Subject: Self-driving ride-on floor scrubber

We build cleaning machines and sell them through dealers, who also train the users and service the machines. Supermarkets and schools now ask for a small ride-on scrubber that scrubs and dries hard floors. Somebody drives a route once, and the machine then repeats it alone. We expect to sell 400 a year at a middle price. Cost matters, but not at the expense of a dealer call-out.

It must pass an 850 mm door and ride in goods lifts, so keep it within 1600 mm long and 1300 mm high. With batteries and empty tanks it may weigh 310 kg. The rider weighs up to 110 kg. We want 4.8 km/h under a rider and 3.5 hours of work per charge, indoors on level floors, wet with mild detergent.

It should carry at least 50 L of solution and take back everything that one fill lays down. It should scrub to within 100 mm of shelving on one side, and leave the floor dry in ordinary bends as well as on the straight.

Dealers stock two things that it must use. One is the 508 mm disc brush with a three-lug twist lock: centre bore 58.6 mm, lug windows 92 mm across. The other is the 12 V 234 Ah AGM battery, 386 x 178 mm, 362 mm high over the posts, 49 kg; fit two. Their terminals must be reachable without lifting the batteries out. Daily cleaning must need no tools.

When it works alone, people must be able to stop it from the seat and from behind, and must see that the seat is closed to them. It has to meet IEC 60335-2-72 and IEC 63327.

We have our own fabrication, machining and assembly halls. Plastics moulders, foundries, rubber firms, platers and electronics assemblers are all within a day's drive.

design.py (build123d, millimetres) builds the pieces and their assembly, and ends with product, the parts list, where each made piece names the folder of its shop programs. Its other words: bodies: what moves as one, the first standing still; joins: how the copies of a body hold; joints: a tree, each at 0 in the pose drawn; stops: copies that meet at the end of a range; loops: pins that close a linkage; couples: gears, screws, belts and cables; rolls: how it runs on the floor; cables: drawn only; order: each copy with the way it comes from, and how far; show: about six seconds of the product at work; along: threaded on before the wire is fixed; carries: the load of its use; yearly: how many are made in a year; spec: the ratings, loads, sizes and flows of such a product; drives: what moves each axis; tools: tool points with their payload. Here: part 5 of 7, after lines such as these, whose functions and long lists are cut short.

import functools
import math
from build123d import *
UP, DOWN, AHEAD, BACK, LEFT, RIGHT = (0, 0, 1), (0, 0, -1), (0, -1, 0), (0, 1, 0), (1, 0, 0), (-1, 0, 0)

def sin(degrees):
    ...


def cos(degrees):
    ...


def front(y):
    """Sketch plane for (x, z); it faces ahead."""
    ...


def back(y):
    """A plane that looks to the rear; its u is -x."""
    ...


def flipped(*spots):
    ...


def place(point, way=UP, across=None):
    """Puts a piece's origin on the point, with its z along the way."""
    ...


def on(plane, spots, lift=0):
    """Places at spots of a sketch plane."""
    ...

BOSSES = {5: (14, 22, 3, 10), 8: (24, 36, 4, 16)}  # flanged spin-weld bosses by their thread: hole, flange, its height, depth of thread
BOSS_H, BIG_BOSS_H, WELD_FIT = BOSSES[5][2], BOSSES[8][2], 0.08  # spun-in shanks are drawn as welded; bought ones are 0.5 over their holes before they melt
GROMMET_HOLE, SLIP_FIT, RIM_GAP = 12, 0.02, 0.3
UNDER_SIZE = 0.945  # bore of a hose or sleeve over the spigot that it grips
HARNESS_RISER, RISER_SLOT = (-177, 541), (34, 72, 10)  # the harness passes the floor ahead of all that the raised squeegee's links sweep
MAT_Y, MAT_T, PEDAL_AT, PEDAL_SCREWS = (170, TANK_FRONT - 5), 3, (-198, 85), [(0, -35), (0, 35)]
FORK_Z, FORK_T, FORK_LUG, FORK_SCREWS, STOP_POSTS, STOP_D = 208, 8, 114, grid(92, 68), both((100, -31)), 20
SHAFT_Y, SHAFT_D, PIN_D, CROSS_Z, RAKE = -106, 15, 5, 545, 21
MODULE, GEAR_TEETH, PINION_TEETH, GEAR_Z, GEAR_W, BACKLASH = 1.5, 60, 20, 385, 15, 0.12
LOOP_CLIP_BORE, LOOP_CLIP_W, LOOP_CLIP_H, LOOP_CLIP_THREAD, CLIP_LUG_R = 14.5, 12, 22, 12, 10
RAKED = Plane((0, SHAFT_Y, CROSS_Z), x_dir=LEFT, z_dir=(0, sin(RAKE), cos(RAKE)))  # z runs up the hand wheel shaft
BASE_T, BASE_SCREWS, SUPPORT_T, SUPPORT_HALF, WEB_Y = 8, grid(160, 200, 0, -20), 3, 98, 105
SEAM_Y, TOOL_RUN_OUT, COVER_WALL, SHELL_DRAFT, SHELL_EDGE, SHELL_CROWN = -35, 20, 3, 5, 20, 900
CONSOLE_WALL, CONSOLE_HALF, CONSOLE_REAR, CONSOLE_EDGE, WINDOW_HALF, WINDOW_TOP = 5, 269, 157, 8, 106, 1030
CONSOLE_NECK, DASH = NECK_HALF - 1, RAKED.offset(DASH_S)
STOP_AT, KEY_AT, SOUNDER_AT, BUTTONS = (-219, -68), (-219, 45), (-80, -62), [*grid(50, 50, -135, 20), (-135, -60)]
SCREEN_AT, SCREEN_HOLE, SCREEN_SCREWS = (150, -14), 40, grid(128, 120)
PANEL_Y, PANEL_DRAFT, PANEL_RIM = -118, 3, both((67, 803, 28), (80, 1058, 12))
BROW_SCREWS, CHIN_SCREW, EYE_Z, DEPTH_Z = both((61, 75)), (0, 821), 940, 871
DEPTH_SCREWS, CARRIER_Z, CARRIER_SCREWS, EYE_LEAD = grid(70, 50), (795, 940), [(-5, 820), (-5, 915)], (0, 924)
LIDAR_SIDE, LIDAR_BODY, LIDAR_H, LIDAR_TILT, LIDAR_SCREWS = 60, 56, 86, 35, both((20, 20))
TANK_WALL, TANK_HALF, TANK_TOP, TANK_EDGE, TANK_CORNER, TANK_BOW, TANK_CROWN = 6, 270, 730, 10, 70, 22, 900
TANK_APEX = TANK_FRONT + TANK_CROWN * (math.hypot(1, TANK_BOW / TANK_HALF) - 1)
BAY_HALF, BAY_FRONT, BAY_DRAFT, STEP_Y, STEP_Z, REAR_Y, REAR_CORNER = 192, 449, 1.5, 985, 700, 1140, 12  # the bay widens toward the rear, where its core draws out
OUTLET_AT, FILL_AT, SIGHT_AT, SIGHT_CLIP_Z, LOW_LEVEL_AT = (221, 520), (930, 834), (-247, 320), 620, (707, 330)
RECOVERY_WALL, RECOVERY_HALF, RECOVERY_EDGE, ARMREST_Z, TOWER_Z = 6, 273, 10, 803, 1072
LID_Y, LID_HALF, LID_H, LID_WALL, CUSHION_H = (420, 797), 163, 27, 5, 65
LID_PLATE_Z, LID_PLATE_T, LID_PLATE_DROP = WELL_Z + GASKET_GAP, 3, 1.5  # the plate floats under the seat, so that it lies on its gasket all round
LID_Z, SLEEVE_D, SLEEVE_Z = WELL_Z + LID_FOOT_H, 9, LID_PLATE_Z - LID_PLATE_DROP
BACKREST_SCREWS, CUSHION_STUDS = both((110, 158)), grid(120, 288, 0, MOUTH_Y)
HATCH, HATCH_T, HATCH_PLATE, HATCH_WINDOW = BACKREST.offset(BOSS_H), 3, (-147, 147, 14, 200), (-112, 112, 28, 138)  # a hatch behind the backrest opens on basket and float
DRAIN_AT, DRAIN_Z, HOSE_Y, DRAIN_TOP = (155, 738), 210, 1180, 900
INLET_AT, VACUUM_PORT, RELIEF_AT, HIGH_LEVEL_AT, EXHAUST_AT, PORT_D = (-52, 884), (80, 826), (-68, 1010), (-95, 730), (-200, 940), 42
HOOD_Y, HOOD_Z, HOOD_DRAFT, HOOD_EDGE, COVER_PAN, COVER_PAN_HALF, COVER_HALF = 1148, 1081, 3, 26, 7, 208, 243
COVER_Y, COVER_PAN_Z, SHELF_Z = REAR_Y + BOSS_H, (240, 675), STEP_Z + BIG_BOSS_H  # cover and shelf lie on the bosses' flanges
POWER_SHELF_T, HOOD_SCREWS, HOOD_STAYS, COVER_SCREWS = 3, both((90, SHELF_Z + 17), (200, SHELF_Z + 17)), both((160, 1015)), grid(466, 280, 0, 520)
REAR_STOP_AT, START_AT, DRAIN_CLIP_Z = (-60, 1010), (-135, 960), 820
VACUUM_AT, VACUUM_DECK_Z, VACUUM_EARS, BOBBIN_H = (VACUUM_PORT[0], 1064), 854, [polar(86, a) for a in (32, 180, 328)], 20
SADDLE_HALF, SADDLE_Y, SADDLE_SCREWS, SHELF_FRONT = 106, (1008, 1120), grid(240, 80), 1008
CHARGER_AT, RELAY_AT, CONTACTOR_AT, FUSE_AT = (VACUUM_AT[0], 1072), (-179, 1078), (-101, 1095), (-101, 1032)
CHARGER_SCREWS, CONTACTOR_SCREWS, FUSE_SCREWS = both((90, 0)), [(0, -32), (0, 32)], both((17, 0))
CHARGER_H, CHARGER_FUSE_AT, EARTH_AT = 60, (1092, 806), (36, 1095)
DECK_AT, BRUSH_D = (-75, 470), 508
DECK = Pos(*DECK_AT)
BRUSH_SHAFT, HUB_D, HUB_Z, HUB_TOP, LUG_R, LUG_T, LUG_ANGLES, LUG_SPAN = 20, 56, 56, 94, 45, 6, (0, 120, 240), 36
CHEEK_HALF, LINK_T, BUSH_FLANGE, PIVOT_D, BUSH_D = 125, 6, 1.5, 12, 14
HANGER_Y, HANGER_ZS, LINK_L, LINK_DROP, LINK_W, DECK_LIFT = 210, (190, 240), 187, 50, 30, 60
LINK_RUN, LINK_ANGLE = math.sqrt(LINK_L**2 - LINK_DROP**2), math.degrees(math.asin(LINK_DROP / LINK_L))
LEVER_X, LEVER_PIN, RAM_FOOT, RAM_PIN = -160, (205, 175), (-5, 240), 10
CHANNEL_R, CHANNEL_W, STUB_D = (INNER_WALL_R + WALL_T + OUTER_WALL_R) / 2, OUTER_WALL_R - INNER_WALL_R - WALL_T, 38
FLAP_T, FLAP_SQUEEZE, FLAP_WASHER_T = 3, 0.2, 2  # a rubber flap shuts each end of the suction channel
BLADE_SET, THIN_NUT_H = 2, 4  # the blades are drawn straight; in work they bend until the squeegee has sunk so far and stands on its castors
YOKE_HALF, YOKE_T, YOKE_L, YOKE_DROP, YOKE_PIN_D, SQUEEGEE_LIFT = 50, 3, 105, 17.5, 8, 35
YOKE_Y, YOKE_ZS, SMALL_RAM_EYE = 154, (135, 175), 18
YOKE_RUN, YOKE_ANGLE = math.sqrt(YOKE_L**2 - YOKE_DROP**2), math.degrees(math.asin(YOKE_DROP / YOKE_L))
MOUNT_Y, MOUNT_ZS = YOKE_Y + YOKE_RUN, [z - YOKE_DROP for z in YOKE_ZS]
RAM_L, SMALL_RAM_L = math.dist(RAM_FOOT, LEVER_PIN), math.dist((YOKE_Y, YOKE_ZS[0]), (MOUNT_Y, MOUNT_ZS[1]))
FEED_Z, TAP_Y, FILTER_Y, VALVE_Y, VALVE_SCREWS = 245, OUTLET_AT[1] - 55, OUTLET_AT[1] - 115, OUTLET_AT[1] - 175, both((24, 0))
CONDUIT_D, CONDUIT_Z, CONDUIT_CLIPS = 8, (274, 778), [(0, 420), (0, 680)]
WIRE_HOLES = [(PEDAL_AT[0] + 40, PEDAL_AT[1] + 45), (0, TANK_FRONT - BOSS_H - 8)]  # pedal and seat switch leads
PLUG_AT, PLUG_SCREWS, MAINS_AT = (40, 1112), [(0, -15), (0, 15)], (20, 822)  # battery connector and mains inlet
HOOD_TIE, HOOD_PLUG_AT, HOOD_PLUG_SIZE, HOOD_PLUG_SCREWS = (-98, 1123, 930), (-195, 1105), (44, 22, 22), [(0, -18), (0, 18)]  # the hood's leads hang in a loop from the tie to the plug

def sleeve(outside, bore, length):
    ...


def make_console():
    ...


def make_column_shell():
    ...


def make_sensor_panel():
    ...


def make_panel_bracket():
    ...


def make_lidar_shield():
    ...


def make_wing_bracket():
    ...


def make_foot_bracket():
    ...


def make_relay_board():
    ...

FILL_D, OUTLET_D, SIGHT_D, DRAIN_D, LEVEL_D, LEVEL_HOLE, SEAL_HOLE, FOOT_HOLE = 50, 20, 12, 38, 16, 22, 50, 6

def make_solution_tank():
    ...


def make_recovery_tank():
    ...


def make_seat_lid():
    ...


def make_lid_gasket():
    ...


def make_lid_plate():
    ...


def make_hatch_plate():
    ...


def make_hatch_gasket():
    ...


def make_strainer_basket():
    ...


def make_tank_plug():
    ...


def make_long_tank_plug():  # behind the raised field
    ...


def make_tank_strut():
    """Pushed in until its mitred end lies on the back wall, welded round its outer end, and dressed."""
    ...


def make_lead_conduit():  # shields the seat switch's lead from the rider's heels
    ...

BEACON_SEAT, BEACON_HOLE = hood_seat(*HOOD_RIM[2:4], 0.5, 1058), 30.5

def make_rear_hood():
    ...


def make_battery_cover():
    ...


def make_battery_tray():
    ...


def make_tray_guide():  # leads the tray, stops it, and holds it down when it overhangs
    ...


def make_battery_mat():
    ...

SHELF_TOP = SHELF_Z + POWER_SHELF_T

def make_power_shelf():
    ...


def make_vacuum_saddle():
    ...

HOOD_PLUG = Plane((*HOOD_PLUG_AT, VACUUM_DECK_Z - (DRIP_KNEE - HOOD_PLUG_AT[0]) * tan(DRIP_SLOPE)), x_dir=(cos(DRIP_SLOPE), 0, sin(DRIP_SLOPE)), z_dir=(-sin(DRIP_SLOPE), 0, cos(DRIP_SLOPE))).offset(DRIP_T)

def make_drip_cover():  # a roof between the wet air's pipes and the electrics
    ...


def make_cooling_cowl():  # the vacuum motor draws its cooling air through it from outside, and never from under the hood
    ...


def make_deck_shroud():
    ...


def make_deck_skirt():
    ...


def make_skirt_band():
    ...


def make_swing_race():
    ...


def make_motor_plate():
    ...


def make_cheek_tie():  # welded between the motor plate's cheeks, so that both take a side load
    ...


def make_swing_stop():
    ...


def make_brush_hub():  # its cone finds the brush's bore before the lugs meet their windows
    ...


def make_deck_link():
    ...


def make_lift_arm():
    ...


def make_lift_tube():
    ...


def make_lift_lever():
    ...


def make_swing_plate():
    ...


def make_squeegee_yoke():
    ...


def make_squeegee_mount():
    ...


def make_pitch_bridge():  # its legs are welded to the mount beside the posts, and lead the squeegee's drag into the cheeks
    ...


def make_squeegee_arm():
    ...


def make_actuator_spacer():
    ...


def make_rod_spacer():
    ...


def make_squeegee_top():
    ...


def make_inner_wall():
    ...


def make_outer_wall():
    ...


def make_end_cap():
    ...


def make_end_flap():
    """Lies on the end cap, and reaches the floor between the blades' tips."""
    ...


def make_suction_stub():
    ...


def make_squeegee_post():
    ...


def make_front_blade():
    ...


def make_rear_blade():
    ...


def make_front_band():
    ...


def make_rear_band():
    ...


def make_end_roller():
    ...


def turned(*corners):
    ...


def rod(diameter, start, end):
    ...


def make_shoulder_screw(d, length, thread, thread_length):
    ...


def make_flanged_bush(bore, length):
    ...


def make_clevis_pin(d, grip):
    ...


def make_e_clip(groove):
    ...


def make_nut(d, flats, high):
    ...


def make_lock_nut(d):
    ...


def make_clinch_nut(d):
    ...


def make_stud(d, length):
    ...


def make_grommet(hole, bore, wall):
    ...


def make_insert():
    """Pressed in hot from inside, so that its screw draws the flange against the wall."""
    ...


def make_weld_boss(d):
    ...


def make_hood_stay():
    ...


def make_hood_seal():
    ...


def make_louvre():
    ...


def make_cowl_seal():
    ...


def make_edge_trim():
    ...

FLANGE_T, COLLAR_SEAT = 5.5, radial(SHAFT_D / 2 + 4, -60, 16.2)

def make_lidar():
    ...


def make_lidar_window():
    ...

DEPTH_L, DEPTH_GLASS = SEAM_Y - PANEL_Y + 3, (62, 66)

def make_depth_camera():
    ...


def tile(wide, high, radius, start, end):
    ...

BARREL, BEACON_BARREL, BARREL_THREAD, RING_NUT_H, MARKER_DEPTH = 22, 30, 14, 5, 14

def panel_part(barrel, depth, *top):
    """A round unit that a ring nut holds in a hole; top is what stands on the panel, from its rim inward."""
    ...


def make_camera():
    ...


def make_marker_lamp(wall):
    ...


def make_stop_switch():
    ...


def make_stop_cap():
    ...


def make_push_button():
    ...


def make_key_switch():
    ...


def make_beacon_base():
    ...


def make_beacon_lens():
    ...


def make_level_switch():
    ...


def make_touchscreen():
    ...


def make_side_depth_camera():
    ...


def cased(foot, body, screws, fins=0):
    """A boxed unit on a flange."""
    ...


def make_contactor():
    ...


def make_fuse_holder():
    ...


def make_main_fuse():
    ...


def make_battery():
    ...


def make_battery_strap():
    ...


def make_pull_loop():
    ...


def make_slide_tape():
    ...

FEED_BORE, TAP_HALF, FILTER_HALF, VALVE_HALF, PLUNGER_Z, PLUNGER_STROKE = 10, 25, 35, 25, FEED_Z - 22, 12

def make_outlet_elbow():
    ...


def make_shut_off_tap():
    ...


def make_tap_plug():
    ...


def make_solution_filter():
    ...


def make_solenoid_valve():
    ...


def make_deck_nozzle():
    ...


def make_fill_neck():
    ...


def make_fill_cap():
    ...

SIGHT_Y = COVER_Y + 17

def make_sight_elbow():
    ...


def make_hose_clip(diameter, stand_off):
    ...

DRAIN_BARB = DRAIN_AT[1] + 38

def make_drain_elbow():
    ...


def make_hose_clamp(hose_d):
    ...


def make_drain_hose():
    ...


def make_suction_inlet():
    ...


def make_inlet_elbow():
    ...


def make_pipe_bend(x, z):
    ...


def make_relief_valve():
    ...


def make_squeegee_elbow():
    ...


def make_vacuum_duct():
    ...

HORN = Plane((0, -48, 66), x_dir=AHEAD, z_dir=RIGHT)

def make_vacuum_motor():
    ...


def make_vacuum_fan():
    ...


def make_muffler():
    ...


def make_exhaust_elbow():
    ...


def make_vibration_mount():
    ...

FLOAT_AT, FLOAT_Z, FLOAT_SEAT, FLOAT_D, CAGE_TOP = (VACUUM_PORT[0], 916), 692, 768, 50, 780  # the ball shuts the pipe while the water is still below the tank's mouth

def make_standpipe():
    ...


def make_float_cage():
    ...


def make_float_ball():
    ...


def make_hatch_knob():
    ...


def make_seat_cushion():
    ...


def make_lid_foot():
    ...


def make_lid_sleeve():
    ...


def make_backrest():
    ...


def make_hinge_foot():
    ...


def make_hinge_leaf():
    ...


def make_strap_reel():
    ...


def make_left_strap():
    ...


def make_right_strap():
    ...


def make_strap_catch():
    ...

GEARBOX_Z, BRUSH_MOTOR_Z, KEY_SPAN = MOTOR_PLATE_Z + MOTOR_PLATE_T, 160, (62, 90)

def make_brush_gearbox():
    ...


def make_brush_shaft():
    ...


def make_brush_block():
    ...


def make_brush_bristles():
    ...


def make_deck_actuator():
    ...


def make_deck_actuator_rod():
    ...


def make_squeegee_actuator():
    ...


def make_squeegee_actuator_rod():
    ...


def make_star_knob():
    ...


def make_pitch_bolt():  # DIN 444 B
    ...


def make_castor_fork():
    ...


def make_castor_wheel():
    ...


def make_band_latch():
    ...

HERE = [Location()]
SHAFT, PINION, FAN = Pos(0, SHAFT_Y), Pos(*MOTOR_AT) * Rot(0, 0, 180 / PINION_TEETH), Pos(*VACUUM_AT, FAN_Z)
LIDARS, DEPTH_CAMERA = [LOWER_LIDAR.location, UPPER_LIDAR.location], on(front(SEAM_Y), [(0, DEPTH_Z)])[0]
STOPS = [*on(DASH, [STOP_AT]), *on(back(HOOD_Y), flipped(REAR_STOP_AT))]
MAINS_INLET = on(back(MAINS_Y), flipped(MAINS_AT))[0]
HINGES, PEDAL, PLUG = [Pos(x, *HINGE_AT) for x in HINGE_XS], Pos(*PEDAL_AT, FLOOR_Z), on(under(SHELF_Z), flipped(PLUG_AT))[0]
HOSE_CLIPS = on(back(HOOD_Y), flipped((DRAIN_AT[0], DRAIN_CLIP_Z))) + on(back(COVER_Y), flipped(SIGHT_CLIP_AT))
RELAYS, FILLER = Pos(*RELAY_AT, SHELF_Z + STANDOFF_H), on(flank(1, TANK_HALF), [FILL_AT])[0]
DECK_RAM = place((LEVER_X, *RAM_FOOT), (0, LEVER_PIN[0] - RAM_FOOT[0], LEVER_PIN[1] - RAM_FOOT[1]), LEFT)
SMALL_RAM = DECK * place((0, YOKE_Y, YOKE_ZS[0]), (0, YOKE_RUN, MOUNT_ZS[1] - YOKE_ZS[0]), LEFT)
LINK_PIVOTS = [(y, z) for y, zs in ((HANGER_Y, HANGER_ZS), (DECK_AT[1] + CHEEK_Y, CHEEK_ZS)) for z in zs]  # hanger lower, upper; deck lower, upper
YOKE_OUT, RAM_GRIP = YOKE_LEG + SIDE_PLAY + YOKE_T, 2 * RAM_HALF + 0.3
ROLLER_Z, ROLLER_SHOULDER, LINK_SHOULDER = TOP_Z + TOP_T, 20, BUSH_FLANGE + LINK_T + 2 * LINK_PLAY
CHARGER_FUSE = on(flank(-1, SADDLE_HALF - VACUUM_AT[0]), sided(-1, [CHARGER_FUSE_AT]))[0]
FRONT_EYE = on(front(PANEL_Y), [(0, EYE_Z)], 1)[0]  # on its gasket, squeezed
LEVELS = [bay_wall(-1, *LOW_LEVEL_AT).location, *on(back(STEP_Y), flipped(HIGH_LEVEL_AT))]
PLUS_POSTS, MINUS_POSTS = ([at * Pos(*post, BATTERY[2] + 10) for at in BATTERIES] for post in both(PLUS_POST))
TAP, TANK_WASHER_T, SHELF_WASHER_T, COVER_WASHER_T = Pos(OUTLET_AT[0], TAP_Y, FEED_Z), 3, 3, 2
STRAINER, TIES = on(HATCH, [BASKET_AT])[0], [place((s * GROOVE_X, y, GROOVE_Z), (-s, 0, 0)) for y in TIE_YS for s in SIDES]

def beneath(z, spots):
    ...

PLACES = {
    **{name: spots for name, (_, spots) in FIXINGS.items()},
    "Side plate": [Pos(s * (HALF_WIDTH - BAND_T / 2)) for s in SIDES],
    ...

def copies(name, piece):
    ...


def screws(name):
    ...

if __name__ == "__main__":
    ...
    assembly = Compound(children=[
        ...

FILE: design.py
        *copies("Panel bracket", make_panel_bracket()),  # Panel bracket
        on(front(SEAM_Y), [EYE_LEAD])[0] * make_grommet(GROMMET_HOLE, 8, SUPPORT_T),  # Carrier grommet-1
        on(front(SEAM_Y), [CHIN_SCREW])[0] * turned((0, -6), (2, -6), (2, 0), (4, 0), (4, 80), (2, 80), (2, 70), (0, 70)),  # Panel spacer-1
        *copies("Lidar", make_lidar()),  # Lidar
        *copies("Lidar window", make_lidar_window()),  # Lidar window
        DEPTH_CAMERA * make_depth_camera(),  # Depth camera-1
        DEPTH_CAMERA * tile(*DEPTH_GLASS, 5, DEPTH_L - 4, DEPTH_L - 1.5),  # Depth camera face-1
        DEPTH_CAMERA * tile(29, 21, 4, DEPTH_L - 1.5, DEPTH_L - 0.5),  # Depth camera lens-1
        *copies("Depth camera emitter", tile(34, 14, 2, DEPTH_L - 1.5, DEPTH_L - 0.5)),  # Depth camera emitter
        Location() * make_console(),  # Console-1
        Location() * make_column_shell(),  # Column shell-1
        Location() * make_sensor_panel(),  # Sensor panel-1
        Location() * make_lidar_shield(),  # Lidar shield-1
        *copies("Console washer", sleeve(18, 6.4, 1.6)),  # Console washer
        *copies("Wing bracket", make_wing_bracket()),  # Wing bracket
        *copies("Foot bracket", make_foot_bracket()),  # Foot bracket
        FRONT_EYE * make_camera(),  # Front camera-1
        *copies("Side camera", make_camera()),  # Side camera
        *copies("Side depth camera", make_side_depth_camera()),  # Side depth camera
        on(DASH, [SCREEN_AT])[0] * make_touchscreen(),  # Touchscreen-1
        *copies("Marker lamp", make_marker_lamp(CONSOLE_WALL)),  # Marker lamp
        *copies("Rear marker lamp", make_marker_lamp(COVER_WALL)),  # Rear marker lamp
        STOPS[0] * make_stop_switch(),  # Stop switch-1
        STOPS[1] * make_stop_switch(),  # Rear stop switch-1
        *copies("Stop button", make_stop_cap()),  # Stop button
        *copies("Push button", make_push_button()),  # Push button
        on(DASH, [KEY_AT])[0] * make_key_switch(),  # Key switch-1
        on(DASH, [SOUNDER_AT])[0] * panel_part(BARREL, 30, (14, 0), (14, 8, 2), (3, 8), (3, 5), (0, 5)),  # Sounder-1
        on(back(HOOD_Y), flipped(START_AT))[0] * make_push_button(),  # Start button-1
        MAINS_INLET * panel_part(BARREL, 30, (15, 0), (15, 8, 2), (0, 8)),  # Mains inlet-1
        MAINS_INLET * Pos(0, 0, -POWER_SHELF_T) * Rot(180) * make_nut(BARREL, 26, RING_NUT_H),  # Inlet ring nut-1
        MAINS_INLET * sleeve(50, 34, 4.5),  # Inlet gasket-1
        *copies("Console ring nut", make_nut(BARREL, 26, RING_NUT_H)),  # Console ring nut
        *copies("Hood ring nut", make_nut(BARREL, 26, RING_NUT_H)),  # Hood ring nut
        FRONT_EYE * Pos(0, 0, -1.5) * sleeve(30, BARREL, 1.5),  # Camera gasket-1
        on(back(PANEL_Y + COVER_WALL), [(0, EYE_Z)])[0] * make_nut(BARREL, 26, RING_NUT_H),  # Camera ring nut-1
        BEACON_SEAT.offset(-COVER_WALL).location * Rot(180) * make_nut(BEACON_BARREL, 36, RING_NUT_H),  # Beacon ring nut-1
        *copies("Strap reel", make_strap_reel()),  # Strap reel
        Location() * make_right_strap(),  # Right strap-1
        Location() * make_left_strap(),  # Left strap-1
        *copies("Strap catch", make_strap_catch()),  # Strap catch
        Location() * make_solution_tank(),  # Solution tank-1
        Location() * make_recovery_tank(),  # Recovery tank-1
        *copies("Tank strut", make_tank_strut()),  # Tank strut
        *copies("Tank insert", make_weld_boss(8)),  # Tank insert
        *copies("Console insert", make_insert()),  # Console insert
        *copies("Solution tank insert", make_weld_boss(5)),  # Solution tank insert
        *copies("Recovery tank insert", make_weld_boss(5)),  # Recovery tank insert
        *copies("Lid insert", make_weld_boss(5)),  # Lid insert
        *copies("Tank plug", make_tank_plug()),  # Tank plug
        *copies("Long tank plug", make_long_tank_plug()),  # Long tank plug
        *copies("Tank washer", sleeve(55, 8.4, TANK_WASHER_T)),  # Tank washer
        *copies("Shelf washer", sleeve(24, 8.4, SHELF_WASHER_T)),  # Shelf washer
        Pos(*WIRE_HOLES[1], CONDUIT_Z[0]) * make_lead_conduit(),  # Lead conduit-1
        *copies("Conduit clip", make_hose_clip(CONDUIT_D, TANK_APEX - BOSS_H - WIRE_HOLES[1][1])),  # Conduit clip
        FILLER * make_fill_neck(),  # Fill neck-1
        FILLER * make_fill_cap(),  # Fill cap-1
        Location() * make_outlet_elbow(),  # Outlet elbow-1
        TAP * make_shut_off_tap(),  # Shut-off tap-1
        TAP * make_tap_plug(),  # Tap plug-1
        Location() * make_solution_filter(),  # Solution filter-1
        Location() * make_solenoid_valve(),  # Solenoid valve-1
        Pos(OUTLET_AT[0], VALVE_Y) * rod(12, PLUNGER_Z, PLUNGER_Z + 16),  # Valve plunger-1
        Location() * make_sight_elbow(),  # Sight elbow-1
        Pos(SIGHT_AT[0], SIGHT_Y, SIGHT_AT[1] + 14) * sleeve(16, 11, FILL_AT[1] - SIGHT_AT[1]),  # Sight hose-1
        HOSE_CLIPS[1] * make_hose_clip(16, SIGHT_Y - COVER_Y),  # Sight clip-1
        LEVELS[0] * make_level_switch(),  # Low level switch-1
        LEVELS[1] * make_level_switch(),  # High level switch-1
        *copies("Level seal", make_grommet(LEVEL_HOLE, LEVEL_D * UNDER_SIZE, TANK_WALL)),  # Level seal
        Location() * make_drain_elbow(),  # Drain elbow-1
        Location() * make_drain_hose(),  # Drain hose-1
        place((DRAIN_AT[0], DRAIN_BARB + 6, DRAIN_Z), BACK, RIGHT) * make_hose_clamp(40),  # Hose clamp-1
        Pos(DRAIN_AT[0], HOSE_Y, DRAIN_TOP) * turned((0, -22), (16, -22), (16, 0), (22, 0), (22, 18, 3), (0, 18)),  # Drain plug-1
        HOSE_CLIPS[0] * make_hose_clip(40, HOSE_Y - HOOD_Y),  # Drain clip-1
        *copies("Tank seal", make_grommet(SEAL_HOLE, PORT_D * UNDER_SIZE, RECOVERY_WALL)),  # Tank seal
        on(back(HOOD_Y), flipped(INLET_AT))[0] * make_suction_inlet(),  # Suction inlet-1
        Location() * make_inlet_elbow(),  # Inlet elbow-1
        Location() * make_pipe_bend(*INLET_AT),  # Suction bend-1
        PLACES["Tank seal"][2] * make_relief_valve(),  # Relief valve-1
        HATCH.location * make_hatch_plate(),  # Hatch plate-1
        HATCH.location * make_hatch_gasket(),  # Hatch gasket-1
        *copies("Hatch pad", turned((0, -BOSS_H), (8.4, -BOSS_H), (10, 0), (0, 0))),  # Hatch pad
        *copies("Hatch knob", make_hatch_knob()),  # Hatch knob
        STRAINER * make_strainer_basket(),  # Strainer basket-1
        *copies("Basket nut", turned((2, 0), (4, 0), (4, 5.2), (8, 5.2), (8, 9.2), (2, 9.2))),  # Basket nut
        Location() * make_standpipe(),  # Standpipe-1
        Pos(*FLOAT_AT) * make_float_cage(),  # Float cage-1
        Pos(*FLOAT_AT, FLOAT_Z + 2 + FLOAT_D / 2) * make_float_ball(),  # Float ball-1
        Location() * make_seat_lid(),  # Seat lid-1
        Location() * make_lid_plate(),  # Lid plate-1
        Location() * make_lid_gasket(),  # Lid gasket-1
        *copies("Lid foot", make_lid_foot()),  # Lid foot
        *copies("Lid sleeve", make_lid_sleeve()),  # Lid sleeve
        Location() * make_seat_cushion(),  # Seat cushion-1
        HATCH.offset(HATCH_T).location * make_backrest(),  # Backrest-1
        *copies("Torque hinge foot", make_hinge_foot()),  # Torque hinge foot
        *copies("Torque hinge leaf", make_hinge_leaf()),  # Torque hinge leaf
        Location() * make_battery_tray(),  # Battery tray-1
        Location() * make_battery_mat(),  # Battery mat-1
        *copies("Slide tape", make_slide_tape()),  # Slide tape
        *copies("Tray guide", make_tray_guide()),  # Tray guide
        *copies("Pull loop", make_pull_loop()),  # Pull loop
        *copies("Battery", make_battery()),  # Battery
        *copies("Battery strap", make_battery_strap()),  # Battery strap
        Location() * make_power_shelf(),  # Power shelf-1
        Location() * make_vacuum_saddle(),  # Vacuum saddle-1
        Location() * make_drip_cover(),  # Drip cover-1
        HOOD_PLUG.location * cased((24, 50), HOOD_PLUG_SIZE, HOOD_PLUG_SCREWS),  # Hood connector-1
        *copies("Shelf grommet", make_grommet(GROMMET_HOLE, 9, POWER_SHELF_T)),  # Shelf grommet
        Pos(HARNESS_RISER[0], SHELF_FRONT, SHELF_Z) * make_edge_trim(),  # Edge trim-1
        RELAYS * make_relay_board(),  # Relay board-1
        Pos(*CHARGER_AT, SHELF_TOP) * cased((192, 60), (162, 96, CHARGER_H), CHARGER_SCREWS, 10),  # Charger-1
        Pos(*CONTACTOR_AT, SHELF_TOP) * make_contactor(),  # Contactor-1
        PLUS_POSTS[1] * make_main_fuse(),  # Main fuse-1
        Pos(*FUSE_AT, SHELF_TOP) * make_fuse_holder(),  # Control fuse-1
        CHARGER_FUSE * make_fuse_holder(),  # Charger fuse-1
        PLUG * cased((30, 42), (90, 20, 22), PLUG_SCREWS),  # Battery connector-1
        *copies("Vibration mount", make_vibration_mount()),  # Vibration mount
        FAN * make_vacuum_motor(),  # Vacuum motor-1
        FAN * make_vacuum_fan(),  # Vacuum fan-1
        FAN * make_cooling_cowl(),  # Cooling cowl-1
        FAN * make_cowl_seal(),  # Cowl seal-1
        FAN * HORN.location * make_muffler(),  # Muffler-1
        Location() * make_exhaust_elbow(),  # Exhaust elbow-1
        FAN * HORN.location * Pos(0, 0, 207) * make_hose_clamp(PORT_D + 4),  # Exhaust clamp-1
        Location() * make_pipe_bend(*EXHAUST_AT),  # Exhaust bend-1
        Location() * make_vacuum_duct(),  # Vacuum duct-1
        place((VACUUM_PORT[0], STEP_Y + 8, VACUUM_PORT[1]), BACK, RIGHT) * make_hose_clamp(PORT_D + 6),  # Duct clamp-1
        Location() * make_rear_hood(),  # Rear hood-1
        Location() * make_battery_cover(),  # Battery cover-1
        Location() * make_hood_seal(),  # Hood seal-1
        *copies("Louvre", make_louvre()),  # Louvre
        *copies("Hood stay", make_hood_stay()),  # Hood stay
        *copies("Stay washer", sleeve(15, 5.3, COVER_WASHER_T)),  # Stay washer
        *copies("Cover washer", sleeve(15, 5.3, COVER_WASHER_T)),  # Cover washer
        BEACON_SEAT.location * make_beacon_base(),  # Beacon base-1
        BEACON_SEAT.location * make_beacon_lens(),  # Beacon lens-1
        *copies("Lift arm", make_lift_arm()),  # Lift arm
        *copies("Lift tube", make_lift_tube()),  # Lift tube
        Location() * make_lift_lever(),  # Lift lever-1
        *copies("Deck link", make_deck_link()),  # Deck link
        *copies("Link bush", make_flanged_bush(PIVOT_D, LINK_T)),  # Link bush
        *copies("Link pivot", make_shoulder_screw(PIVOT_D, LINK_SHOULDER, 10, 12)),  # Link pivot
        DECK_RAM * make_deck_actuator(),  # Deck actuator-1
        DECK_RAM * make_deck_actuator_rod(),  # Deck actuator rod-1
        *copies("Actuator pin", make_clevis_pin(RAM_PIN, RAM_GRIP)),  # Actuator pin
        *copies("Actuator clip", make_e_clip(8)),  # Actuator clip
        DECK * make_motor_plate(),  # Motor plate-1
        DECK * make_cheek_tie(),  # Cheek tie-1
        *copies("Swing stop", make_swing_stop()),  # Swing stop
        *copies("Swing race", make_swing_race()),  # Swing race
        DECK * make_deck_shroud(),  # Deck shroud-1
        DECK * make_deck_skirt(),  # Deck skirt-1
        DECK * make_skirt_band(),  # Skirt band-1
        DECK * make_deck_nozzle(),  # Deck nozzle-1
        DECK * make_brush_gearbox(),  # Brush gearbox-1
        DECK * place((0, 0, BRUSH_MOTOR_Z), LEFT) * turned((0, 66), (46, 66), (46, 206), (48, 206), (48, 232, 8), (0, 232)),  # Brush motor-1
        DECK * make_brush_shaft(),  # Brush shaft-1
        DECK * make_brush_hub(),  # Brush hub-1
        DECK * Pos(0, 0, HUB_Z - 3) * sleeve(30, 8.4, 3),  # Hub washer-1
        DECK * make_brush_block(),  # Brush block-1
        DECK * make_brush_bristles(),  # Brush bristles-1
        DECK * make_swing_plate(),  # Swing plate-1
        *copies("Squeegee yoke", make_squeegee_yoke()),  # Squeegee yoke
        DECK * make_squeegee_mount(),  # Squeegee mount-1
        DECK * make_pitch_bridge(),  # Pitch bridge-1
        *copies("Pitch bolt", make_pitch_bolt()),  # Pitch bolt
        *copies("Pitch nut", make_nut(8, 13, THIN_NUT_H)),  # Pitch nut
        *copies("Yoke bush", make_flanged_bush(YOKE_PIN_D, YOKE_T)),  # Yoke bush
        *copies("Yoke pin", make_clevis_pin(YOKE_PIN_D, 2 * YOKE_OUT + 0.5)),  # Yoke pin
        *copies("Yoke clip", make_e_clip(6)),  # Yoke clip
        *copies("Actuator spacer", make_actuator_spacer()),  # Actuator spacer
        *copies("Rod spacer", make_rod_spacer()),  # Rod spacer
        SMALL_RAM * make_squeegee_actuator(),  # Squeegee actuator-1
        SMALL_RAM * make_squeegee_actuator_rod(),  # Squeegee actuator rod-1
        DECK * make_squeegee_top(),  # Squeegee top-1
        DECK * make_inner_wall(),  # Inner wall-1
        DECK * make_outer_wall(),  # Outer wall-1
        *copies("End cap", make_end_cap()),  # End cap
        *copies("End flap", make_end_flap()),  # End flap
        *copies("Flap washer", sleeve(15, 5.3, FLAP_WASHER_T)),  # Flap washer
        *copies("Castor fork", make_castor_fork()),  # Castor fork
        *copies("Castor wheel", make_castor_wheel()),  # Castor wheel
        *copies("Castor nut", make_nut(8, 13, THIN_NUT_H)),  # Castor nut
        DECK * Pos(0, CHANNEL_R, ROLLER_Z) * make_suction_stub(),  # Suction stub-1
        *copies("Squeegee post", make_squeegee_post()),  # Squeegee post
        *copies("Squeegee arm", make_squeegee_arm()),  # Squeegee arm
        DECK * make_front_blade(),  # Front blade-1
        DECK * make_rear_blade(),  # Rear blade-1
        DECK * make_front_band(),  # Front band-1
        DECK * make_rear_band(),  # Rear band-1
        DECK * make_band_latch(),  # Band latch-1
        *copies("End roller", make_end_roller()),  # End roller
        *copies("Roller screw", make_shoulder_screw(10, ROLLER_SHOULDER, 8, 13)),  # Roller screw
        *copies("Star knob", make_star_knob()),  # Star knob
        DECK * make_squeegee_elbow(),  # Squeegee elbow-1
        *copies("Guard nut", make_lock_nut(6)),  # Guard nut
        *copies("Electronics nut", make_lock_nut(4)),  # Electronics nut
        *copies("Power nut", make_lock_nut(4)),  # Power nut
        *copies("Saddle nut", make_lock_nut(6)),  # Saddle nut
        *copies("Connector nut", make_lock_nut(4)),  # Connector nut
        *copies("Plug nut", make_lock_nut(4)),  # Plug nut
        *copies("Drip nut", make_lock_nut(4)),  # Drip nut
        *copies("Hood plug nut", make_lock_nut(4)),  # Hood plug nut
        *copies("Bobbin nut", make_lock_nut(6)),  # Bobbin nut
        *copies("Earth nut", make_lock_nut(5)),  # Earth nut
        *copies("Drain clip nut", make_lock_nut(5)),  # Drain clip nut
        *copies("Deck nut", make_lock_nut(6)),  # Deck nut
        *copies("Skirt nut", make_lock_nut(5)),  # Skirt nut
        *copies("Roller nut", make_lock_nut(8)),  # Roller nut
        *copies("Pivot nut", make_nut(10, 16, 5)),  # Pivot nut
        *copies("Nose nut", make_clinch_nut(5)),  # Nose nut
        *copies("Carrier nut", make_clinch_nut(5)),  # Carrier nut
        *copies("Console nut", make_clinch_nut(6)),  # Console nut
        *copies("Panel nut", make_clinch_nut(4)),  # Panel nut
        *copies("Wing bracket nut", make_clinch_nut(5)),  # Wing bracket nut
        *copies("Foot nut", make_clinch_nut(5)),  # Foot nut
        *copies("Hood nut", make_clinch_nut(5)),  # Hood nut
        *copies("Tray nut", make_clinch_nut(6)),  # Tray nut
        *copies("Backrest nut", make_clinch_nut(5)),  # Backrest nut
        *copies("Front blade nut", make_clinch_nut(5)),  # Front blade nut
        *copies("Rear blade nut", make_clinch_nut(5)),  # Rear blade nut
        *copies("Flap nut", make_clinch_nut(5)),  # Flap nut
        *copies("Electronics stud", make_stud(4, 12)),  # Electronics stud
        *copies("Power stud", make_stud(4, 12)),  # Power stud
        *copies("Plug stud", make_stud(4, 12)),  # Plug stud
        *copies("Drip stud", make_stud(4, 12)),  # Drip stud
        *copies("Hood plug stud", make_stud(4, 12)),  # Hood plug stud
        *copies("Basket stud", make_stud(4, 12)),  # Basket stud
        *copies("Knob stud", make_stud(8, 20)),  # Knob stud
        *copies("Saddle stud", make_stud(6, 16)),  # Saddle stud
        *copies("Earth stud", make_stud(5, 12)),  # Earth stud
        beneath(VACUUM_DECK_Z - POWER_SHELF_T, [EARTH_AT])[0] * sleeve(10, 5.3, 1),  # Earth washer-1
        *screws("Guard bolt"),  # Guard bolt
        *screws("Holder screw"),  # Holder screw
        *screws("Nose screw"),  # Nose screw
        *screws("Lidar screw"),  # Lidar screw
        *screws("Pedal screw"),  # Pedal screw
        *screws("Axle screw, thread lock"),  # Axle screw, thread lock
        *screws("Housing screw"),  # Housing screw
        *screws("Fork screw"),  # Fork screw
        *screws("Loop clip screw"),  # Loop clip screw
        *screws("Base screw"),  # Base screw
        *screws("Tensioner screw"),  # Tensioner screw
        *screws("Bearing screw"),  # Bearing screw
        *screws("Motor screw"),  # Motor screw
        *screws("Angle sensor screw"),  # Angle sensor screw
        *screws("Board screw"),  # Board screw
        *screws("Carrier screw"),  # Carrier screw
        *screws("Depth camera screw"),  # Depth camera screw
        *screws("Panel screw"),  # Panel screw
        *screws("Console screw"),  # Console screw
        *screws("Screen screw"),  # Screen screw
        *screws("Side camera screw"),  # Side camera screw
        *screws("Shield screw"),  # Shield screw
        *screws("Wing bracket screw"),  # Wing bracket screw
        *screws("Wing screw"),  # Wing screw
        *screws("Foot screw"),  # Foot screw
        *screws("Reel screw"),  # Reel screw
        *screws("Catch screw"),  # Catch screw
        *screws("Tank screw"),  # Tank screw
        *screws("Tray screw"),  # Tray screw
        *screws("Guide screw"),  # Guide screw
        *screws("Terminal screw"),  # Terminal screw
        *screws("Side screw"),  # Side screw
        *screws("Stay screw"),  # Stay screw
        *screws("Conduit screw"),  # Conduit screw
        *screws("Shelf screw"),  # Shelf screw
        *screws("Valve screw"),  # Valve screw
        *screws("Connector screw"),  # Connector screw
        *screws("Vacuum screw"),  # Vacuum screw
        *screws("Cowl screw"),  # Cowl screw
        *screws("Hood screw"),  # Hood screw
        *screws("Cover screw"),  # Cover screw
        *screws("Drain clip screw"),  # Drain clip screw
        *screws("Sight clip screw"),  # Sight clip screw
        *screws("Cushion screw"),  # Cushion screw
        *screws("Leaf screw"),  # Leaf screw
        *screws("Hinge screw"),  # Hinge screw
        *screws("Backrest screw"),  # Backrest screw
        *screws("Gearbox screw"),  # Gearbox screw
        *screws("Deck screw"),  # Deck screw
        *screws("Hub screw, thread lock"),  # Hub screw, thread lock
        *screws("Skirt screw"),  # Skirt screw
        *screws("Front blade screw"),  # Front blade screw
        *screws("Rear blade screw"),  # Rear blade screw
        *screws("Flap screw"),  # Flap screw
    ])


# ---------------------------------------------------------------- product

STEEL, STRONG_STEEL, INOX = "mild steel S235", "structural steel S355", "stainless steel 304"
ORANGE, GREY, BLACK, VINYL = "#d8420e plastic", "#606166 plastic", "#1c1c1d plastic", "#151515 plastic"
GRAPHITE, BLACK_COAT, ZINC = "#3d3e45 paint", "#1d1d1e paint", "zinc steel"
RUBBER, TREAD, BLADE, WEBBING = "#1a1a1a rubber", "#38393b rubber", "#1c5878 rubber", "#c4c2b8 fabric"

# Units that are sold as one and drawn in several parts
HUB_DRIVE = "wheel drive: geared motor 24 V 500 W, 25:1, wheel 200 x 70, spring brake, encoder"
STEERING_MOTOR = "geared motor 24 V 60 W, 25:1, 2.5 N m, with encoder"
GEARMOTOR = "right-angle geared motor 24 V 500 W, 15:1, 180 rpm, with suppression capacitors"
RAM = "linear actuator 24 V 1100 N, stroke 40, self-locking, with limit switches and potentiometer"
SMALL_ACTUATOR = "linear actuator 24 V 400 N, stroke 20, self-locking, with slotted eye, limit switches and potentiometer"
VACUUM = "three-stage bypass vacuum motor 24 V 550 W, 32.6 L/s, 16.9 kPa, with suppression capacitors"
VALVE = "solenoid valve 24 V 8 W, bore 8"
COCK = "quarter-turn shut-off valve, bore 10, stem and push-in 14"
ACCELERATOR = "accelerator pedal with return spring and Hall sensor, 5 V"
FLANGE_UNIT = "flange bearing unit KFL002, bore 15"
UNIVERSAL = "universal joint DIN 808, 15 x 32"
WHEEL = "solid wheel 250 x 60, non-marking, for 6204 bearings"
LIDAR = "lidar scanner 12 V 3 W, 270 degrees, 10 m"
DEPTH = "3D time-of-flight camera 12 V 10 W"
EMERGENCY = "emergency stop button 22 mm, twist to release, 24 V 5 A"
CAMERA = "2D USB camera, barrel M22"
BARRIER = "retractable barrier strap 48 with reel and catch"
STRIP_BRUSH = "strip brush, nylon bristles 56 in an aluminium holder, formed to order"
BRUSH = "disc brush 508, polypropylene, with three-lug twist lock"
FLOAT = "screw-on screened cage M42 x 2 with float ball 50"
HINGE = "torque hinge 4 N m, stainless"
CASTOR = "fixed castor 30 x 10, polyurethane in a stainless fork, stem M8 x 36"
BEACON = "amber LED beacon 24 V 3 W, barrel M30"
LEVEL = "side-mounted level switch 24 V 0.5 A, stem 16"
SEALED_INSERT = "closed-end flanged heat-set insert M5 x 11, knurl 8 for a 7.6 hole, flange 13"
WELD_BOSS = "closed spin-weld boss for a 14 hole, flange 22, with moulded-in brass insert M5"

HARD_CLINCH = {"finish": "stainless steel", "material": "hardened stainless steel A286"}  # clinch nuts and studs for stainless sheet
WET_SCREWS = ["Valve screw", "Gearbox screw", "Deck screw", "Hub screw, thread lock", "Skirt screw", "Front blade screw", "Rear blade screw", "Flap screw",
              "Cushion screw", "Leaf screw", "Hinge screw", "Backrest screw", "Tank screw", "Tray screw", "Guide screw"]
PITCH = {3: 0.5, 4: 0.7, 5: 0.8, 6: 1, 8: 1.25, 10: 1.5}


def made(name, material, finish, **more):
    return {"folder": name.lower().replace(" ", "_"), "material": material, "finish": finish, **more}


def bought(what, finish, grams, **more):
    return {"bought": what, "finish": finish, "grams": grams, **more}


def thread(d, start, end, male=False, pitch=None):
    return {"male": male, "d": d, "pitch": pitch or PITCH[d], "from": start, "to": end}


def tapped(d, spots, start, end):
    return [thread(d, (*at, start), (*at, end)) for at in spots]


def boss_thread(d):
    *_, high, deep = BOSSES[d]
    return tapped(d, [(0, 0)], high, high - deep)


def barrel(d):
    return [thread(d, (0, 0, -1), (0, 0, -BARREL_THREAD), True, 1)]


def every(*names):
    """All copies of these pieces; a copy's or a group's name stands for itself."""
    return [copy for name in names for copy in ([name] if name[0] == "@" or name.rpartition("-")[2].isdigit() else [f"{name}-{k + 1}" for k in range(len(PLACES.get(name, HERE)))])]


def some(name, *numbers):
    return [f"{name}-{k}" for k in numbers]


def joined(how, first, *others):
    return [[every(first)[0], other, how] for other in every(*others)]


def paired(how, firsts, seconds):
    return [[a, b, how] for a, b in zip(firsts, seconds)]


def put(way, travel, *names):
    return {"put": every(*names), "from": tuple(way), "travel": travel}


def put_by(path, *names):
    return {"put": every(*names), "path": path}


def first(*names):
    return {"put": every(*names)}


def group(name, *steps):
    return {"group": name, "steps": list(steps)}


def along_axes(name, *numbers, travel=40):
    """Steps that bring each copy in along its own axis; copies that lie the same way share a step."""
    ways = {}
    for k in numbers or range(1, len(PLACES[name]) + 1):
        ways.setdefault(tuple(round(v, 4) + 0 for v in Plane(PLACES[name][k - 1]).z_dir), []).append(f"{name}-{k}")
    return [put(way, travel, *names) for way, names in ways.items()]


def from_inside(name, depth):
    """Steps that bring each copy through the console's front opening, and then outward along its axis."""
    ways = [(at.position, Plane(at).z_dir * depth) for at in PLACES[name]]
    return [put_by([tuple(way), (-(at + way).X, 0, 0), (0, -220, 0)], f"{name}-{k}") for k, (at, way) in enumerate(ways, 1)]


def hinge(name, on_body, moves, at, axis, **more):
    return {"name": name, "type": "hinge", "on": on_body, "moves": moves, "at": at, "axis": axis, **more}


def swung(pivot, point, angle):
    """Where a point in (y, z) goes when its lever is raised by the angle."""
    y, z = point[0] - pivot[0], point[1] - pivot[1]
    return pivot[0] + y * cos(angle) - z * sin(angle), pivot[1] + y * sin(angle) + z * cos(angle)


DECK_ANGLE = LINK_ANGLE + math.degrees(math.asin((DECK_LIFT - LINK_DROP) / LINK_L))
DECK_STROKE = round(math.dist(RAM_FOOT, swung(LINK_PIVOTS[1], LEVER_PIN, DECK_ANGLE)) - RAM_L, 1)
SQUEEGEE_STROKE = round(math.hypot(YOKE_RUN, MOUNT_ZS[1] + SQUEEGEE_LIFT - YOKE_ZS[0]) - SMALL_RAM_L, 1)
DECK_SINK, SQUEEGEE_SINK = 9, 3  # in work the rods are drawn back so far, and deck and squeegee follow floor and wear by their weight
STEER, GEAR_RATIO, DECK_X = 90, GEAR_TEETH / PINION_TEETH, DECK_AT[0]
RAKE_UP, CROSS_AT = tuple(RAKED.z_dir), (0, SHAFT_Y, CROSS_Z)
LID_FLOAT = [-LID_PLATE_DROP, LID_Z - LID_PLATE_Z - LID_PLATE_T]
CASTOR_NAMES = ("left castor", "right castor", "rear castor")

PIECES = {
    "Floor plate": made("Floor plate", STRONG_STEEL, GRAPHITE),
    "Side plate": made("Side plate", STRONG_STEEL, GRAPHITE),
    "Nose band": made("Nose band", STEEL, GRAPHITE),
    "Tail plate": made("Tail plate", STEEL, GRAPHITE),
    "Axle gusset": made("Axle gusset", STEEL, GRAPHITE),
    "Axle saddle": made("Axle saddle", STRONG_STEEL, GRAPHITE),
    "Cross member": made("Cross member", STEEL, GRAPHITE),
    "Guard post": made("Guard post", STEEL, GRAPHITE),
    "Stop post": made("Stop post", STRONG_STEEL, GRAPHITE),
    "Deck hanger": made("Deck hanger", STEEL, GRAPHITE),
    "Actuator lug": made("Actuator lug", STEEL, GRAPHITE),
    "Stop buffer": bought("rubber buffer sleeve 20 x 26 x 20", RUBBER, 5, material="rubber"),
    "Front guard": made("Front guard", STRONG_STEEL, GRAPHITE),
    "Guard rib": made("Guard rib", STRONG_STEEL, GRAPHITE),
    "Bristle holder": bought(STRIP_BRUSH, GRAPHITE, 330, material="aluminium 6063-T6"),
    "Bristles": bought(STRIP_BRUSH, "#121212 plastic", 260, material="PA6"),
    "Floor mat": made("Floor mat", "rubber EPDM", RUBBER),
    "Floor grommet": bought("cable grommet 8 for a 12 hole in 4 mm", RUBBER, 1, material="rubber EPDM"),
    "Harness gland": made("Harness gland", "rubber EPDM", RUBBER),
    "Riser grommet": bought("oblong cable grommet 34 x 72 in 4 mm", RUBBER, 4, material="rubber EPDM"),
    "Harness bush": bought("cable bush 27 for a 30 hole in 40 mm", RUBBER, 8, material="rubber EPDM"),
    "Lead bush": bought("cable bush 8 for a 12 hole in 40 mm", RUBBER, 4, material="rubber EPDM"),
    "Harness clip": bought("self-adhesive cable tie mount 28 with tie", BLACK, 3, material="PA6"),
    "Loop clip": bought("cushioned steel spacer clip for cable 14 to 15, with boss M6", "zinc steel", 16, material="steel", threads=tapped(6, [(0, 0)], 0, LOOP_CLIP_THREAD)),
    "Pedal base": bought(ACCELERATOR, BLACK, 220, threads=tapped(5, PEDAL_SCREWS, 0, 9.5)),
    "Pedal treadle": bought(ACCELERATOR, BLACK, 70),
    "Lidar bracket": made("Lidar bracket", STEEL, BLACK_COAT),
    "Rear axle": made("Rear axle", "alloy steel 42CrMo4", ZINC),
    "Bearing spacer": made("Bearing spacer", STEEL, ZINC),
    "Axle spacer": made("Axle spacer", STEEL, ZINC),
    "Rear wheel": bought(WHEEL, BLACK, 1000, material="PA6"),
    "Rear tyre": bought(WHEEL, TREAD, 1250, material="rubber"),
    "Wheel bearing inner": {"bought": "BEARING 6204"},
    "Wheel bearing outer": {"bought": "BEARING 6204"},
    "Kingpin housing": made("Kingpin housing", "steel C45", "blackened steel"),
    "Kingpin bearing inner": {"bought": "BEARING 6205"},
    "Kingpin bearing outer": {"bought": "BEARING 6205"},
    "Kingpin": made("Kingpin", STRONG_STEEL, ZINC),
    "Fork plate": made("Fork plate", STEEL, ZINC),
    "Drive gearbox": bought(HUB_DRIVE, "#8a8ca0 paint", 5200, threads=tapped(8, FORK_SCREWS, FORK_Z, FORK_Z - 18)),
    "Traction motor": bought(HUB_DRIVE, BLACK_COAT, 4200),
    "Traction brake": bought(HUB_DRIVE, ZINC, 900),
    "Drive wheel": bought(HUB_DRIVE, "aluminium", 2300),
    "Drive tyre": bought(HUB_DRIVE, "#303030 rubber", 1100, material="rubber"),
    "Sprocket key": bought("parallel key DIN 6885 A 6 x 6 x 18", "steel", 5),
    "Fork sprocket": bought("sprocket 06B-1, 48 teeth, bore 20 with keyway", ZINC, 850),
    "Kingpin nut, thread lock": {"bought": "ISO4035 M20x1.5"},
    "Magnet holder": made("Magnet holder", "aluminium 6061-T6", "aluminium"),
    "Angle magnet": bought("disc magnet 10 x 3, NdFeB, diametrically magnetised", "chrome", 1.8, material="magnet NdFeB"),
    "Chain": bought("roller chain 06B-1, 56 links with connecting link", "blackened steel", 190),
    "Shaft sprocket": bought("sprocket 06B-1, 14 teeth, bore 15 with pin hole", ZINC, 100),
    "Chain tensioner": made("Chain tensioner", "steel C45", "blackened steel"),
    "Column base": made("Column base", STEEL, BLACK_COAT),
    "Column support": made("Column support", STEEL, BLACK_COAT),
    "Column gusset": made("Column gusset", STEEL, BLACK_COAT),
    "Lower shelf": made("Lower shelf", STEEL, BLACK_COAT),
    "Upper shelf": made("Upper shelf", STEEL, BLACK_COAT),
    "Head plate": made("Head plate", STEEL, BLACK_COAT),
    "Flange bearing": bought(FLANGE_UNIT, "zinc", 55),
    "Bearing insert": bought(FLANGE_UNIT, "steel", 45, threads=[thread(4, tuple(COLLAR_SEAT.offset(0.4).origin), tuple(COLLAR_SEAT.offset(-4).origin))]),
    "Collar screw": {"bought": "ISO4026 M4x4"},
    "Steering shaft": made("Steering shaft", "steel C45", "blackened steel"),
    "Steering gear": made("Steering gear", "steel C45", "blackened steel"),
    "Steering pinion": made("Steering pinion", "steel C45", "blackened steel"),
    "Pinion screw": {"bought": "ISO4026 M5x6"},
    "Steering motor": bought(STEERING_MOTOR, BLACK_COAT, 1350),
    "Steering motor shaft": bought(STEERING_MOTOR, "steel", 50),
    "Angle sensor": bought("absolute magnetic encoder, 14 bit, 5 V", BLACK, 40),
    "Joint yoke": bought(UNIVERSAL, "blackened steel", 140),
    "Joint cross": bought(UNIVERSAL, "steel", 35),
    "Cross pin": {"bought": "ISO2338 5x28"},
    "Hand wheel shaft": made("Hand wheel shaft", "steel C45", "blackened steel"),
    "Hand wheel": bought("steering wheel 320, three spokes, polyurethane on steel, bore 15", BLACK, 950),
    "Hand wheel pin": {"bought": "ISO2338 5x45"},
    "Traction controller": bought("permanent-magnet motor controller 24 V 70 A with brake output and CAN, IP54", BLACK, 420),
    "Controller board": made("Controller board", "FR4", "green"),
    "Standoff": {"bought": "STANDOFF M3x10"},
    "Navigation computer": bought("fanless navigation computer 12 V 35 W with inertial sensor and LTE modem", "#3a3d42 paint", 1500),
    "DC converter": bought("DC converter 24 V to 12 V 10 A, potted", "aluminium", 260),
    "Sensor carrier": made("Sensor carrier", STEEL, BLACK_COAT),
    "Panel bracket": made("Panel bracket", STEEL, BLACK_COAT),
    "Carrier grommet": bought("cable grommet 8 for a 12 hole in 3 mm", RUBBER, 1, material="rubber EPDM"),
    "Panel spacer": bought("spacer M4 x 80, male and female", "brass", 28, threads=[thread(4, (0, 0, 0), (0, 0, -6), True), *tapped(4, [(0, 0)], 80, 70)]),
    "Lidar": bought(LIDAR, "#4a4f57 paint", 200, threads=tapped(4, LIDAR_SCREWS, 0, 8)),
    "Lidar window": bought(LIDAR, "#08080a plastic", 50),
    "Depth camera": bought(DEPTH, "#d8480f paint", 720, threads=tapped(4, DEPTH_SCREWS, 0, 8)),
    "Depth camera face": bought(DEPTH, "#101214 plastic", 25),
    "Depth camera lens": bought(DEPTH, "#6fb5aa plastic", 3),
    "Depth camera emitter": bought(DEPTH, "#c9c9c4 plastic", 2),
    "Console": made("Console", "HDPE", GREY),
    "Column shell": made("Column shell", "ABS", ORANGE),
    "Sensor panel": made("Sensor panel", "ABS", BLACK),
    "Lidar shield": made("Lidar shield", STEEL, BLACK_COAT),
    "Console washer": bought("large washer ISO 7093 M6", "stainless steel", 3),
    "Wing bracket": made("Wing bracket", STEEL, ZINC),
    "Foot bracket": made("Foot bracket", STEEL, ZINC),
    "Front camera": bought(CAMERA, "#0c0c0c plastic", 25, threads=barrel(BARREL)),
    "Side camera": bought(CAMERA, "#0c0c0c plastic", 25, threads=barrel(BARREL)),
    "Side depth camera": bought("3D time-of-flight camera 12 V 4 W", BLACK, 120),
    "Touchscreen": bought("touchscreen 7 inch, 12 V 6 W, IP65", BLACK, 520),
    "Marker lamp": bought("amber LED marker lamp 24 V 0.5 W, snap-in", "#5a3a1c plastic", 12),
    "Rear marker lamp": bought("clear LED marker lamp 24 V 0.5 W, snap-in", "#c8c8c8 plastic", 12),
    "Stop switch": bought(EMERGENCY, BLACK, 45, threads=barrel(BARREL)),
    "Rear stop switch": bought(EMERGENCY, BLACK, 45, threads=barrel(BARREL)),
    "Stop button": bought(EMERGENCY, "#b81420 plastic", 15),
    "Push button": bought("push button 22 mm, 24 V 1 A", BLACK, 20, threads=barrel(BARREL)),
    "Key switch": bought("key switch 22 mm, 24 V 10 A: off, on, and reset with spring return", "chrome", 45, threads=barrel(BARREL)),
    "Sounder": bought("panel sounder 22 mm, 24 V 20 mA, 90 dB, IP65", BLACK, 20, threads=barrel(BARREL)),
    "Start button": bought("lit start and pause button 22 mm, 24 V 1 A", "#2050b0 plastic", 20, threads=barrel(BARREL)),
    "Mains inlet": bought("round three-pole appliance inlet with cap, IP65", BLACK, 25, threads=barrel(BARREL)),
    "Inlet ring nut": bought("ring nut M22 x 1", BLACK, 3, threads=[thread(BARREL, (0, 0, 0), (0, 0, RING_NUT_H), False, 1)]),
    "Inlet gasket": bought("self-adhesive closed-cell foam ring 34 x 50 x 4.5", "black foam", 1, material="foam"),
    "Console ring nut": bought("ring nut M22 x 1", BLACK, 3, threads=[thread(BARREL, (0, 0, 0), (0, 0, RING_NUT_H), False, 1)]),
    "Hood ring nut": bought("ring nut M22 x 1", BLACK, 3, threads=[thread(BARREL, (0, 0, 0), (0, 0, RING_NUT_H), False, 1)]),
    "Camera gasket": bought("sealing washer 22 x 30 x 1.5", RUBBER, 1, material="rubber EPDM"),
    "Camera ring nut": bought("ring nut M22 x 1", BLACK, 3, threads=[thread(BARREL, (0, 0, 0), (0, 0, RING_NUT_H), False, 1)]),
    "Beacon ring nut": bought("ring nut M30 x 1", BLACK, 4, threads=[thread(BEACON_BARREL, (0, 0, 0), (0, 0, RING_NUT_H), False, 1)]),
    "Strap reel": bought(BARRIER, BLACK, 260),
    "Right strap": bought(BARRIER, WEBBING, 45, material="fabric"),
    "Left strap": bought(BARRIER, WEBBING, 45, material="fabric"),
    "Strap catch": bought(BARRIER, BLACK, 10),
    "Solution tank": made("Solution tank", "HDPE", ORANGE),
    "Recovery tank": made("Recovery tank", "HDPE", GREY),
    "Tank plug": made("Tank plug", "HDPE", BLACK),
    "Long tank plug": made("Long tank plug", "HDPE", BLACK),
    "Tank insert": bought("closed spin-weld boss for a 24 hole, flange 36, with moulded-in brass insert M8", BLACK, 17, material="HDPE", threads=boss_thread(8)),
    "Console insert": bought(SEALED_INSERT, "brass", 3, threads=tapped(5, [(0, 0)], 0, -9)),
    "Solution tank insert": bought(WELD_BOSS, BLACK, 5, material="HDPE", threads=boss_thread(5)),
    "Recovery tank insert": bought(WELD_BOSS, BLACK, 5, material="HDPE", threads=boss_thread(5)),
    "Lid insert": bought(WELD_BOSS, BLACK, 5, material="HDPE", threads=boss_thread(5)),
    "Tank washer": bought("washer 8.4 x 55 x 3", "stainless steel", 55),
    "Shelf washer": bought("washer 8.4 x 24 x 3", "stainless steel", 9),
    "Lead conduit": made("Lead conduit", INOX, "stainless steel"),
    "Conduit clip": bought("pipe clip 8", BLACK, 2, material="PA6"),
    "Fill neck": bought("spin-weld filler neck 60 x 4 with screen", BLACK, 30, material="HDPE", threads=[thread(60, (0, 0, 22), (0, 0, 4), True, 4)]),
    "Fill cap": bought("vented tank cap 60 x 4", BLACK, 35, material="PP", threads=[thread(60, (0, 0, 6), (0, 0, 22), False, 4)]),
    "Outlet elbow": bought("spin-weld tank elbow, push-in 14", BLACK, 15, material="HDPE"),
    "Shut-off tap": bought(COCK, BLACK, 35, material="PP"),
    "Tap plug": bought(COCK, "#2050b0 plastic", 10, material="acetal (POM)"),
    "Solution filter": bought("in-line water strainer 80 mesh, stems 14", "#d8dcd8 plastic", 90, material="PP"),
    "Solenoid valve": bought(VALVE, BLACK, 190, material="PA6-GF30"),
    "Valve plunger": bought(VALVE, "stainless steel", 12),
    "Sight elbow": bought("spin-weld hose elbow 12", BLACK, 5, material="HDPE"),
    "Sight hose": bought("clear silicone hose 11 x 16", "clear", 48, material="silicone"),
    "Sight clip": bought("hose clip 16", BLACK, 3, material="PA6"),
    "Low level switch": bought(LEVEL, BLACK, 20),
    "High level switch": bought(LEVEL, BLACK, 20),
    "Level seal": bought("stem seal 16 for a 22 hole", RUBBER, 2, material="rubber EPDM"),
    "Drain elbow": bought("spin-weld hose elbow 32", BLACK, 60, material="HDPE"),
    "Drain hose": bought("drain hose 32 x 40", RUBBER, 520, material="rubber EPDM"),
    "Hose clamp": bought("worm-drive hose clamp 32 to 50", "stainless steel", 15),
    "Drain plug": bought("drain hose plug 32", BLACK, 30, material="PP"),
    "Drain clip": bought("hose clip 40", BLACK, 8, material="PA6"),
    "Tank seal": bought("pipe seal 42 for a 50 hole", RUBBER, 6, material="rubber EPDM"),
    "Suction inlet": bought("PVC pipe 38 x 42 with push-in socket", BLACK, 80, material="PVC"),
    "Inlet elbow": bought("rubber elbow 42", RUBBER, 70, material="rubber EPDM"),
    "Suction bend": bought("PVC pipe bend 38 x 42", BLACK, 40, material="PVC"),
    "Relief valve": bought("vacuum relief valve 42, opens at 10 kPa", BLACK, 60, material="PP"),
    "Hatch plate": made("Hatch plate", INOX, BLACK_COAT),
    "Hatch gasket": made("Hatch gasket", "foam", "black foam"),
    "Hatch pad": {"bought": "FOOT 20x3"},
    "Hatch knob": bought("star knob 25 with stainless stud M5 x 10", BLACK, 8, threads=[thread(5, (0, 0, 0), (0, 0, -10), True)]),
    "Strainer basket": made("Strainer basket", INOX, "stainless steel"),
    "Basket nut": {"bought": "DIN466 M4", "finish": "stainless steel"},
    "Standpipe": bought("pipe bend 42 with collar, one end threaded M42 x 2", BLACK, 65, material="PP", threads=[thread(PORT_D, (*FLOAT_AT, CAGE_TOP + 4), (*FLOAT_AT, FLOAT_SEAT), True, 2)]),
    "Float cage": bought(FLOAT, BLACK, 35, material="PP", threads=[thread(PORT_D, (0, 0, CAGE_TOP), (0, 0, FLOAT_SEAT), False, 2)]),
    "Float ball": bought(FLOAT, "white plastic", 18, material="PP", rattles=True),
    "Seat lid": made("Seat lid", "HDPE", BLACK),
    "Lid plate": made("Lid plate", INOX, "stainless steel"),
    "Lid gasket": made("Lid gasket", "foam", "black foam"),
    "Lid foot": bought("push-in rubber buffer 20 x 16 for a 6 hole", RUBBER, 6, material="rubber EPDM"),
    "Lid sleeve": bought("flanged spacer sleeve 6.6 x 9 x 31", "stainless steel", 7),
    "Seat cushion": bought("seat cushion on a moulded base, with seat switch 24 V", VINYL, 1900, threads=tapped(6, CUSHION_STUDS, LID_Z + LID_H, LID_Z + LID_H + 16)),
    "Backrest": bought("backrest pad", VINYL, 600),
    "Torque hinge foot": bought(HINGE, BLACK_COAT, 40),
    "Torque hinge leaf": bought(HINGE, BLACK_COAT, 45),
    "Battery tray": made("Battery tray", STEEL, BLACK_COAT),
    "Battery mat": made("Battery mat", "rubber EPDM", RUBBER),
    "Slide tape": bought("self-adhesive slide strip 50 x 1, nylon filled with MoS2", "dark grey plastic", 18, material="PA6"),
    "Tray guide": made("Tray guide", STEEL, ZINC),
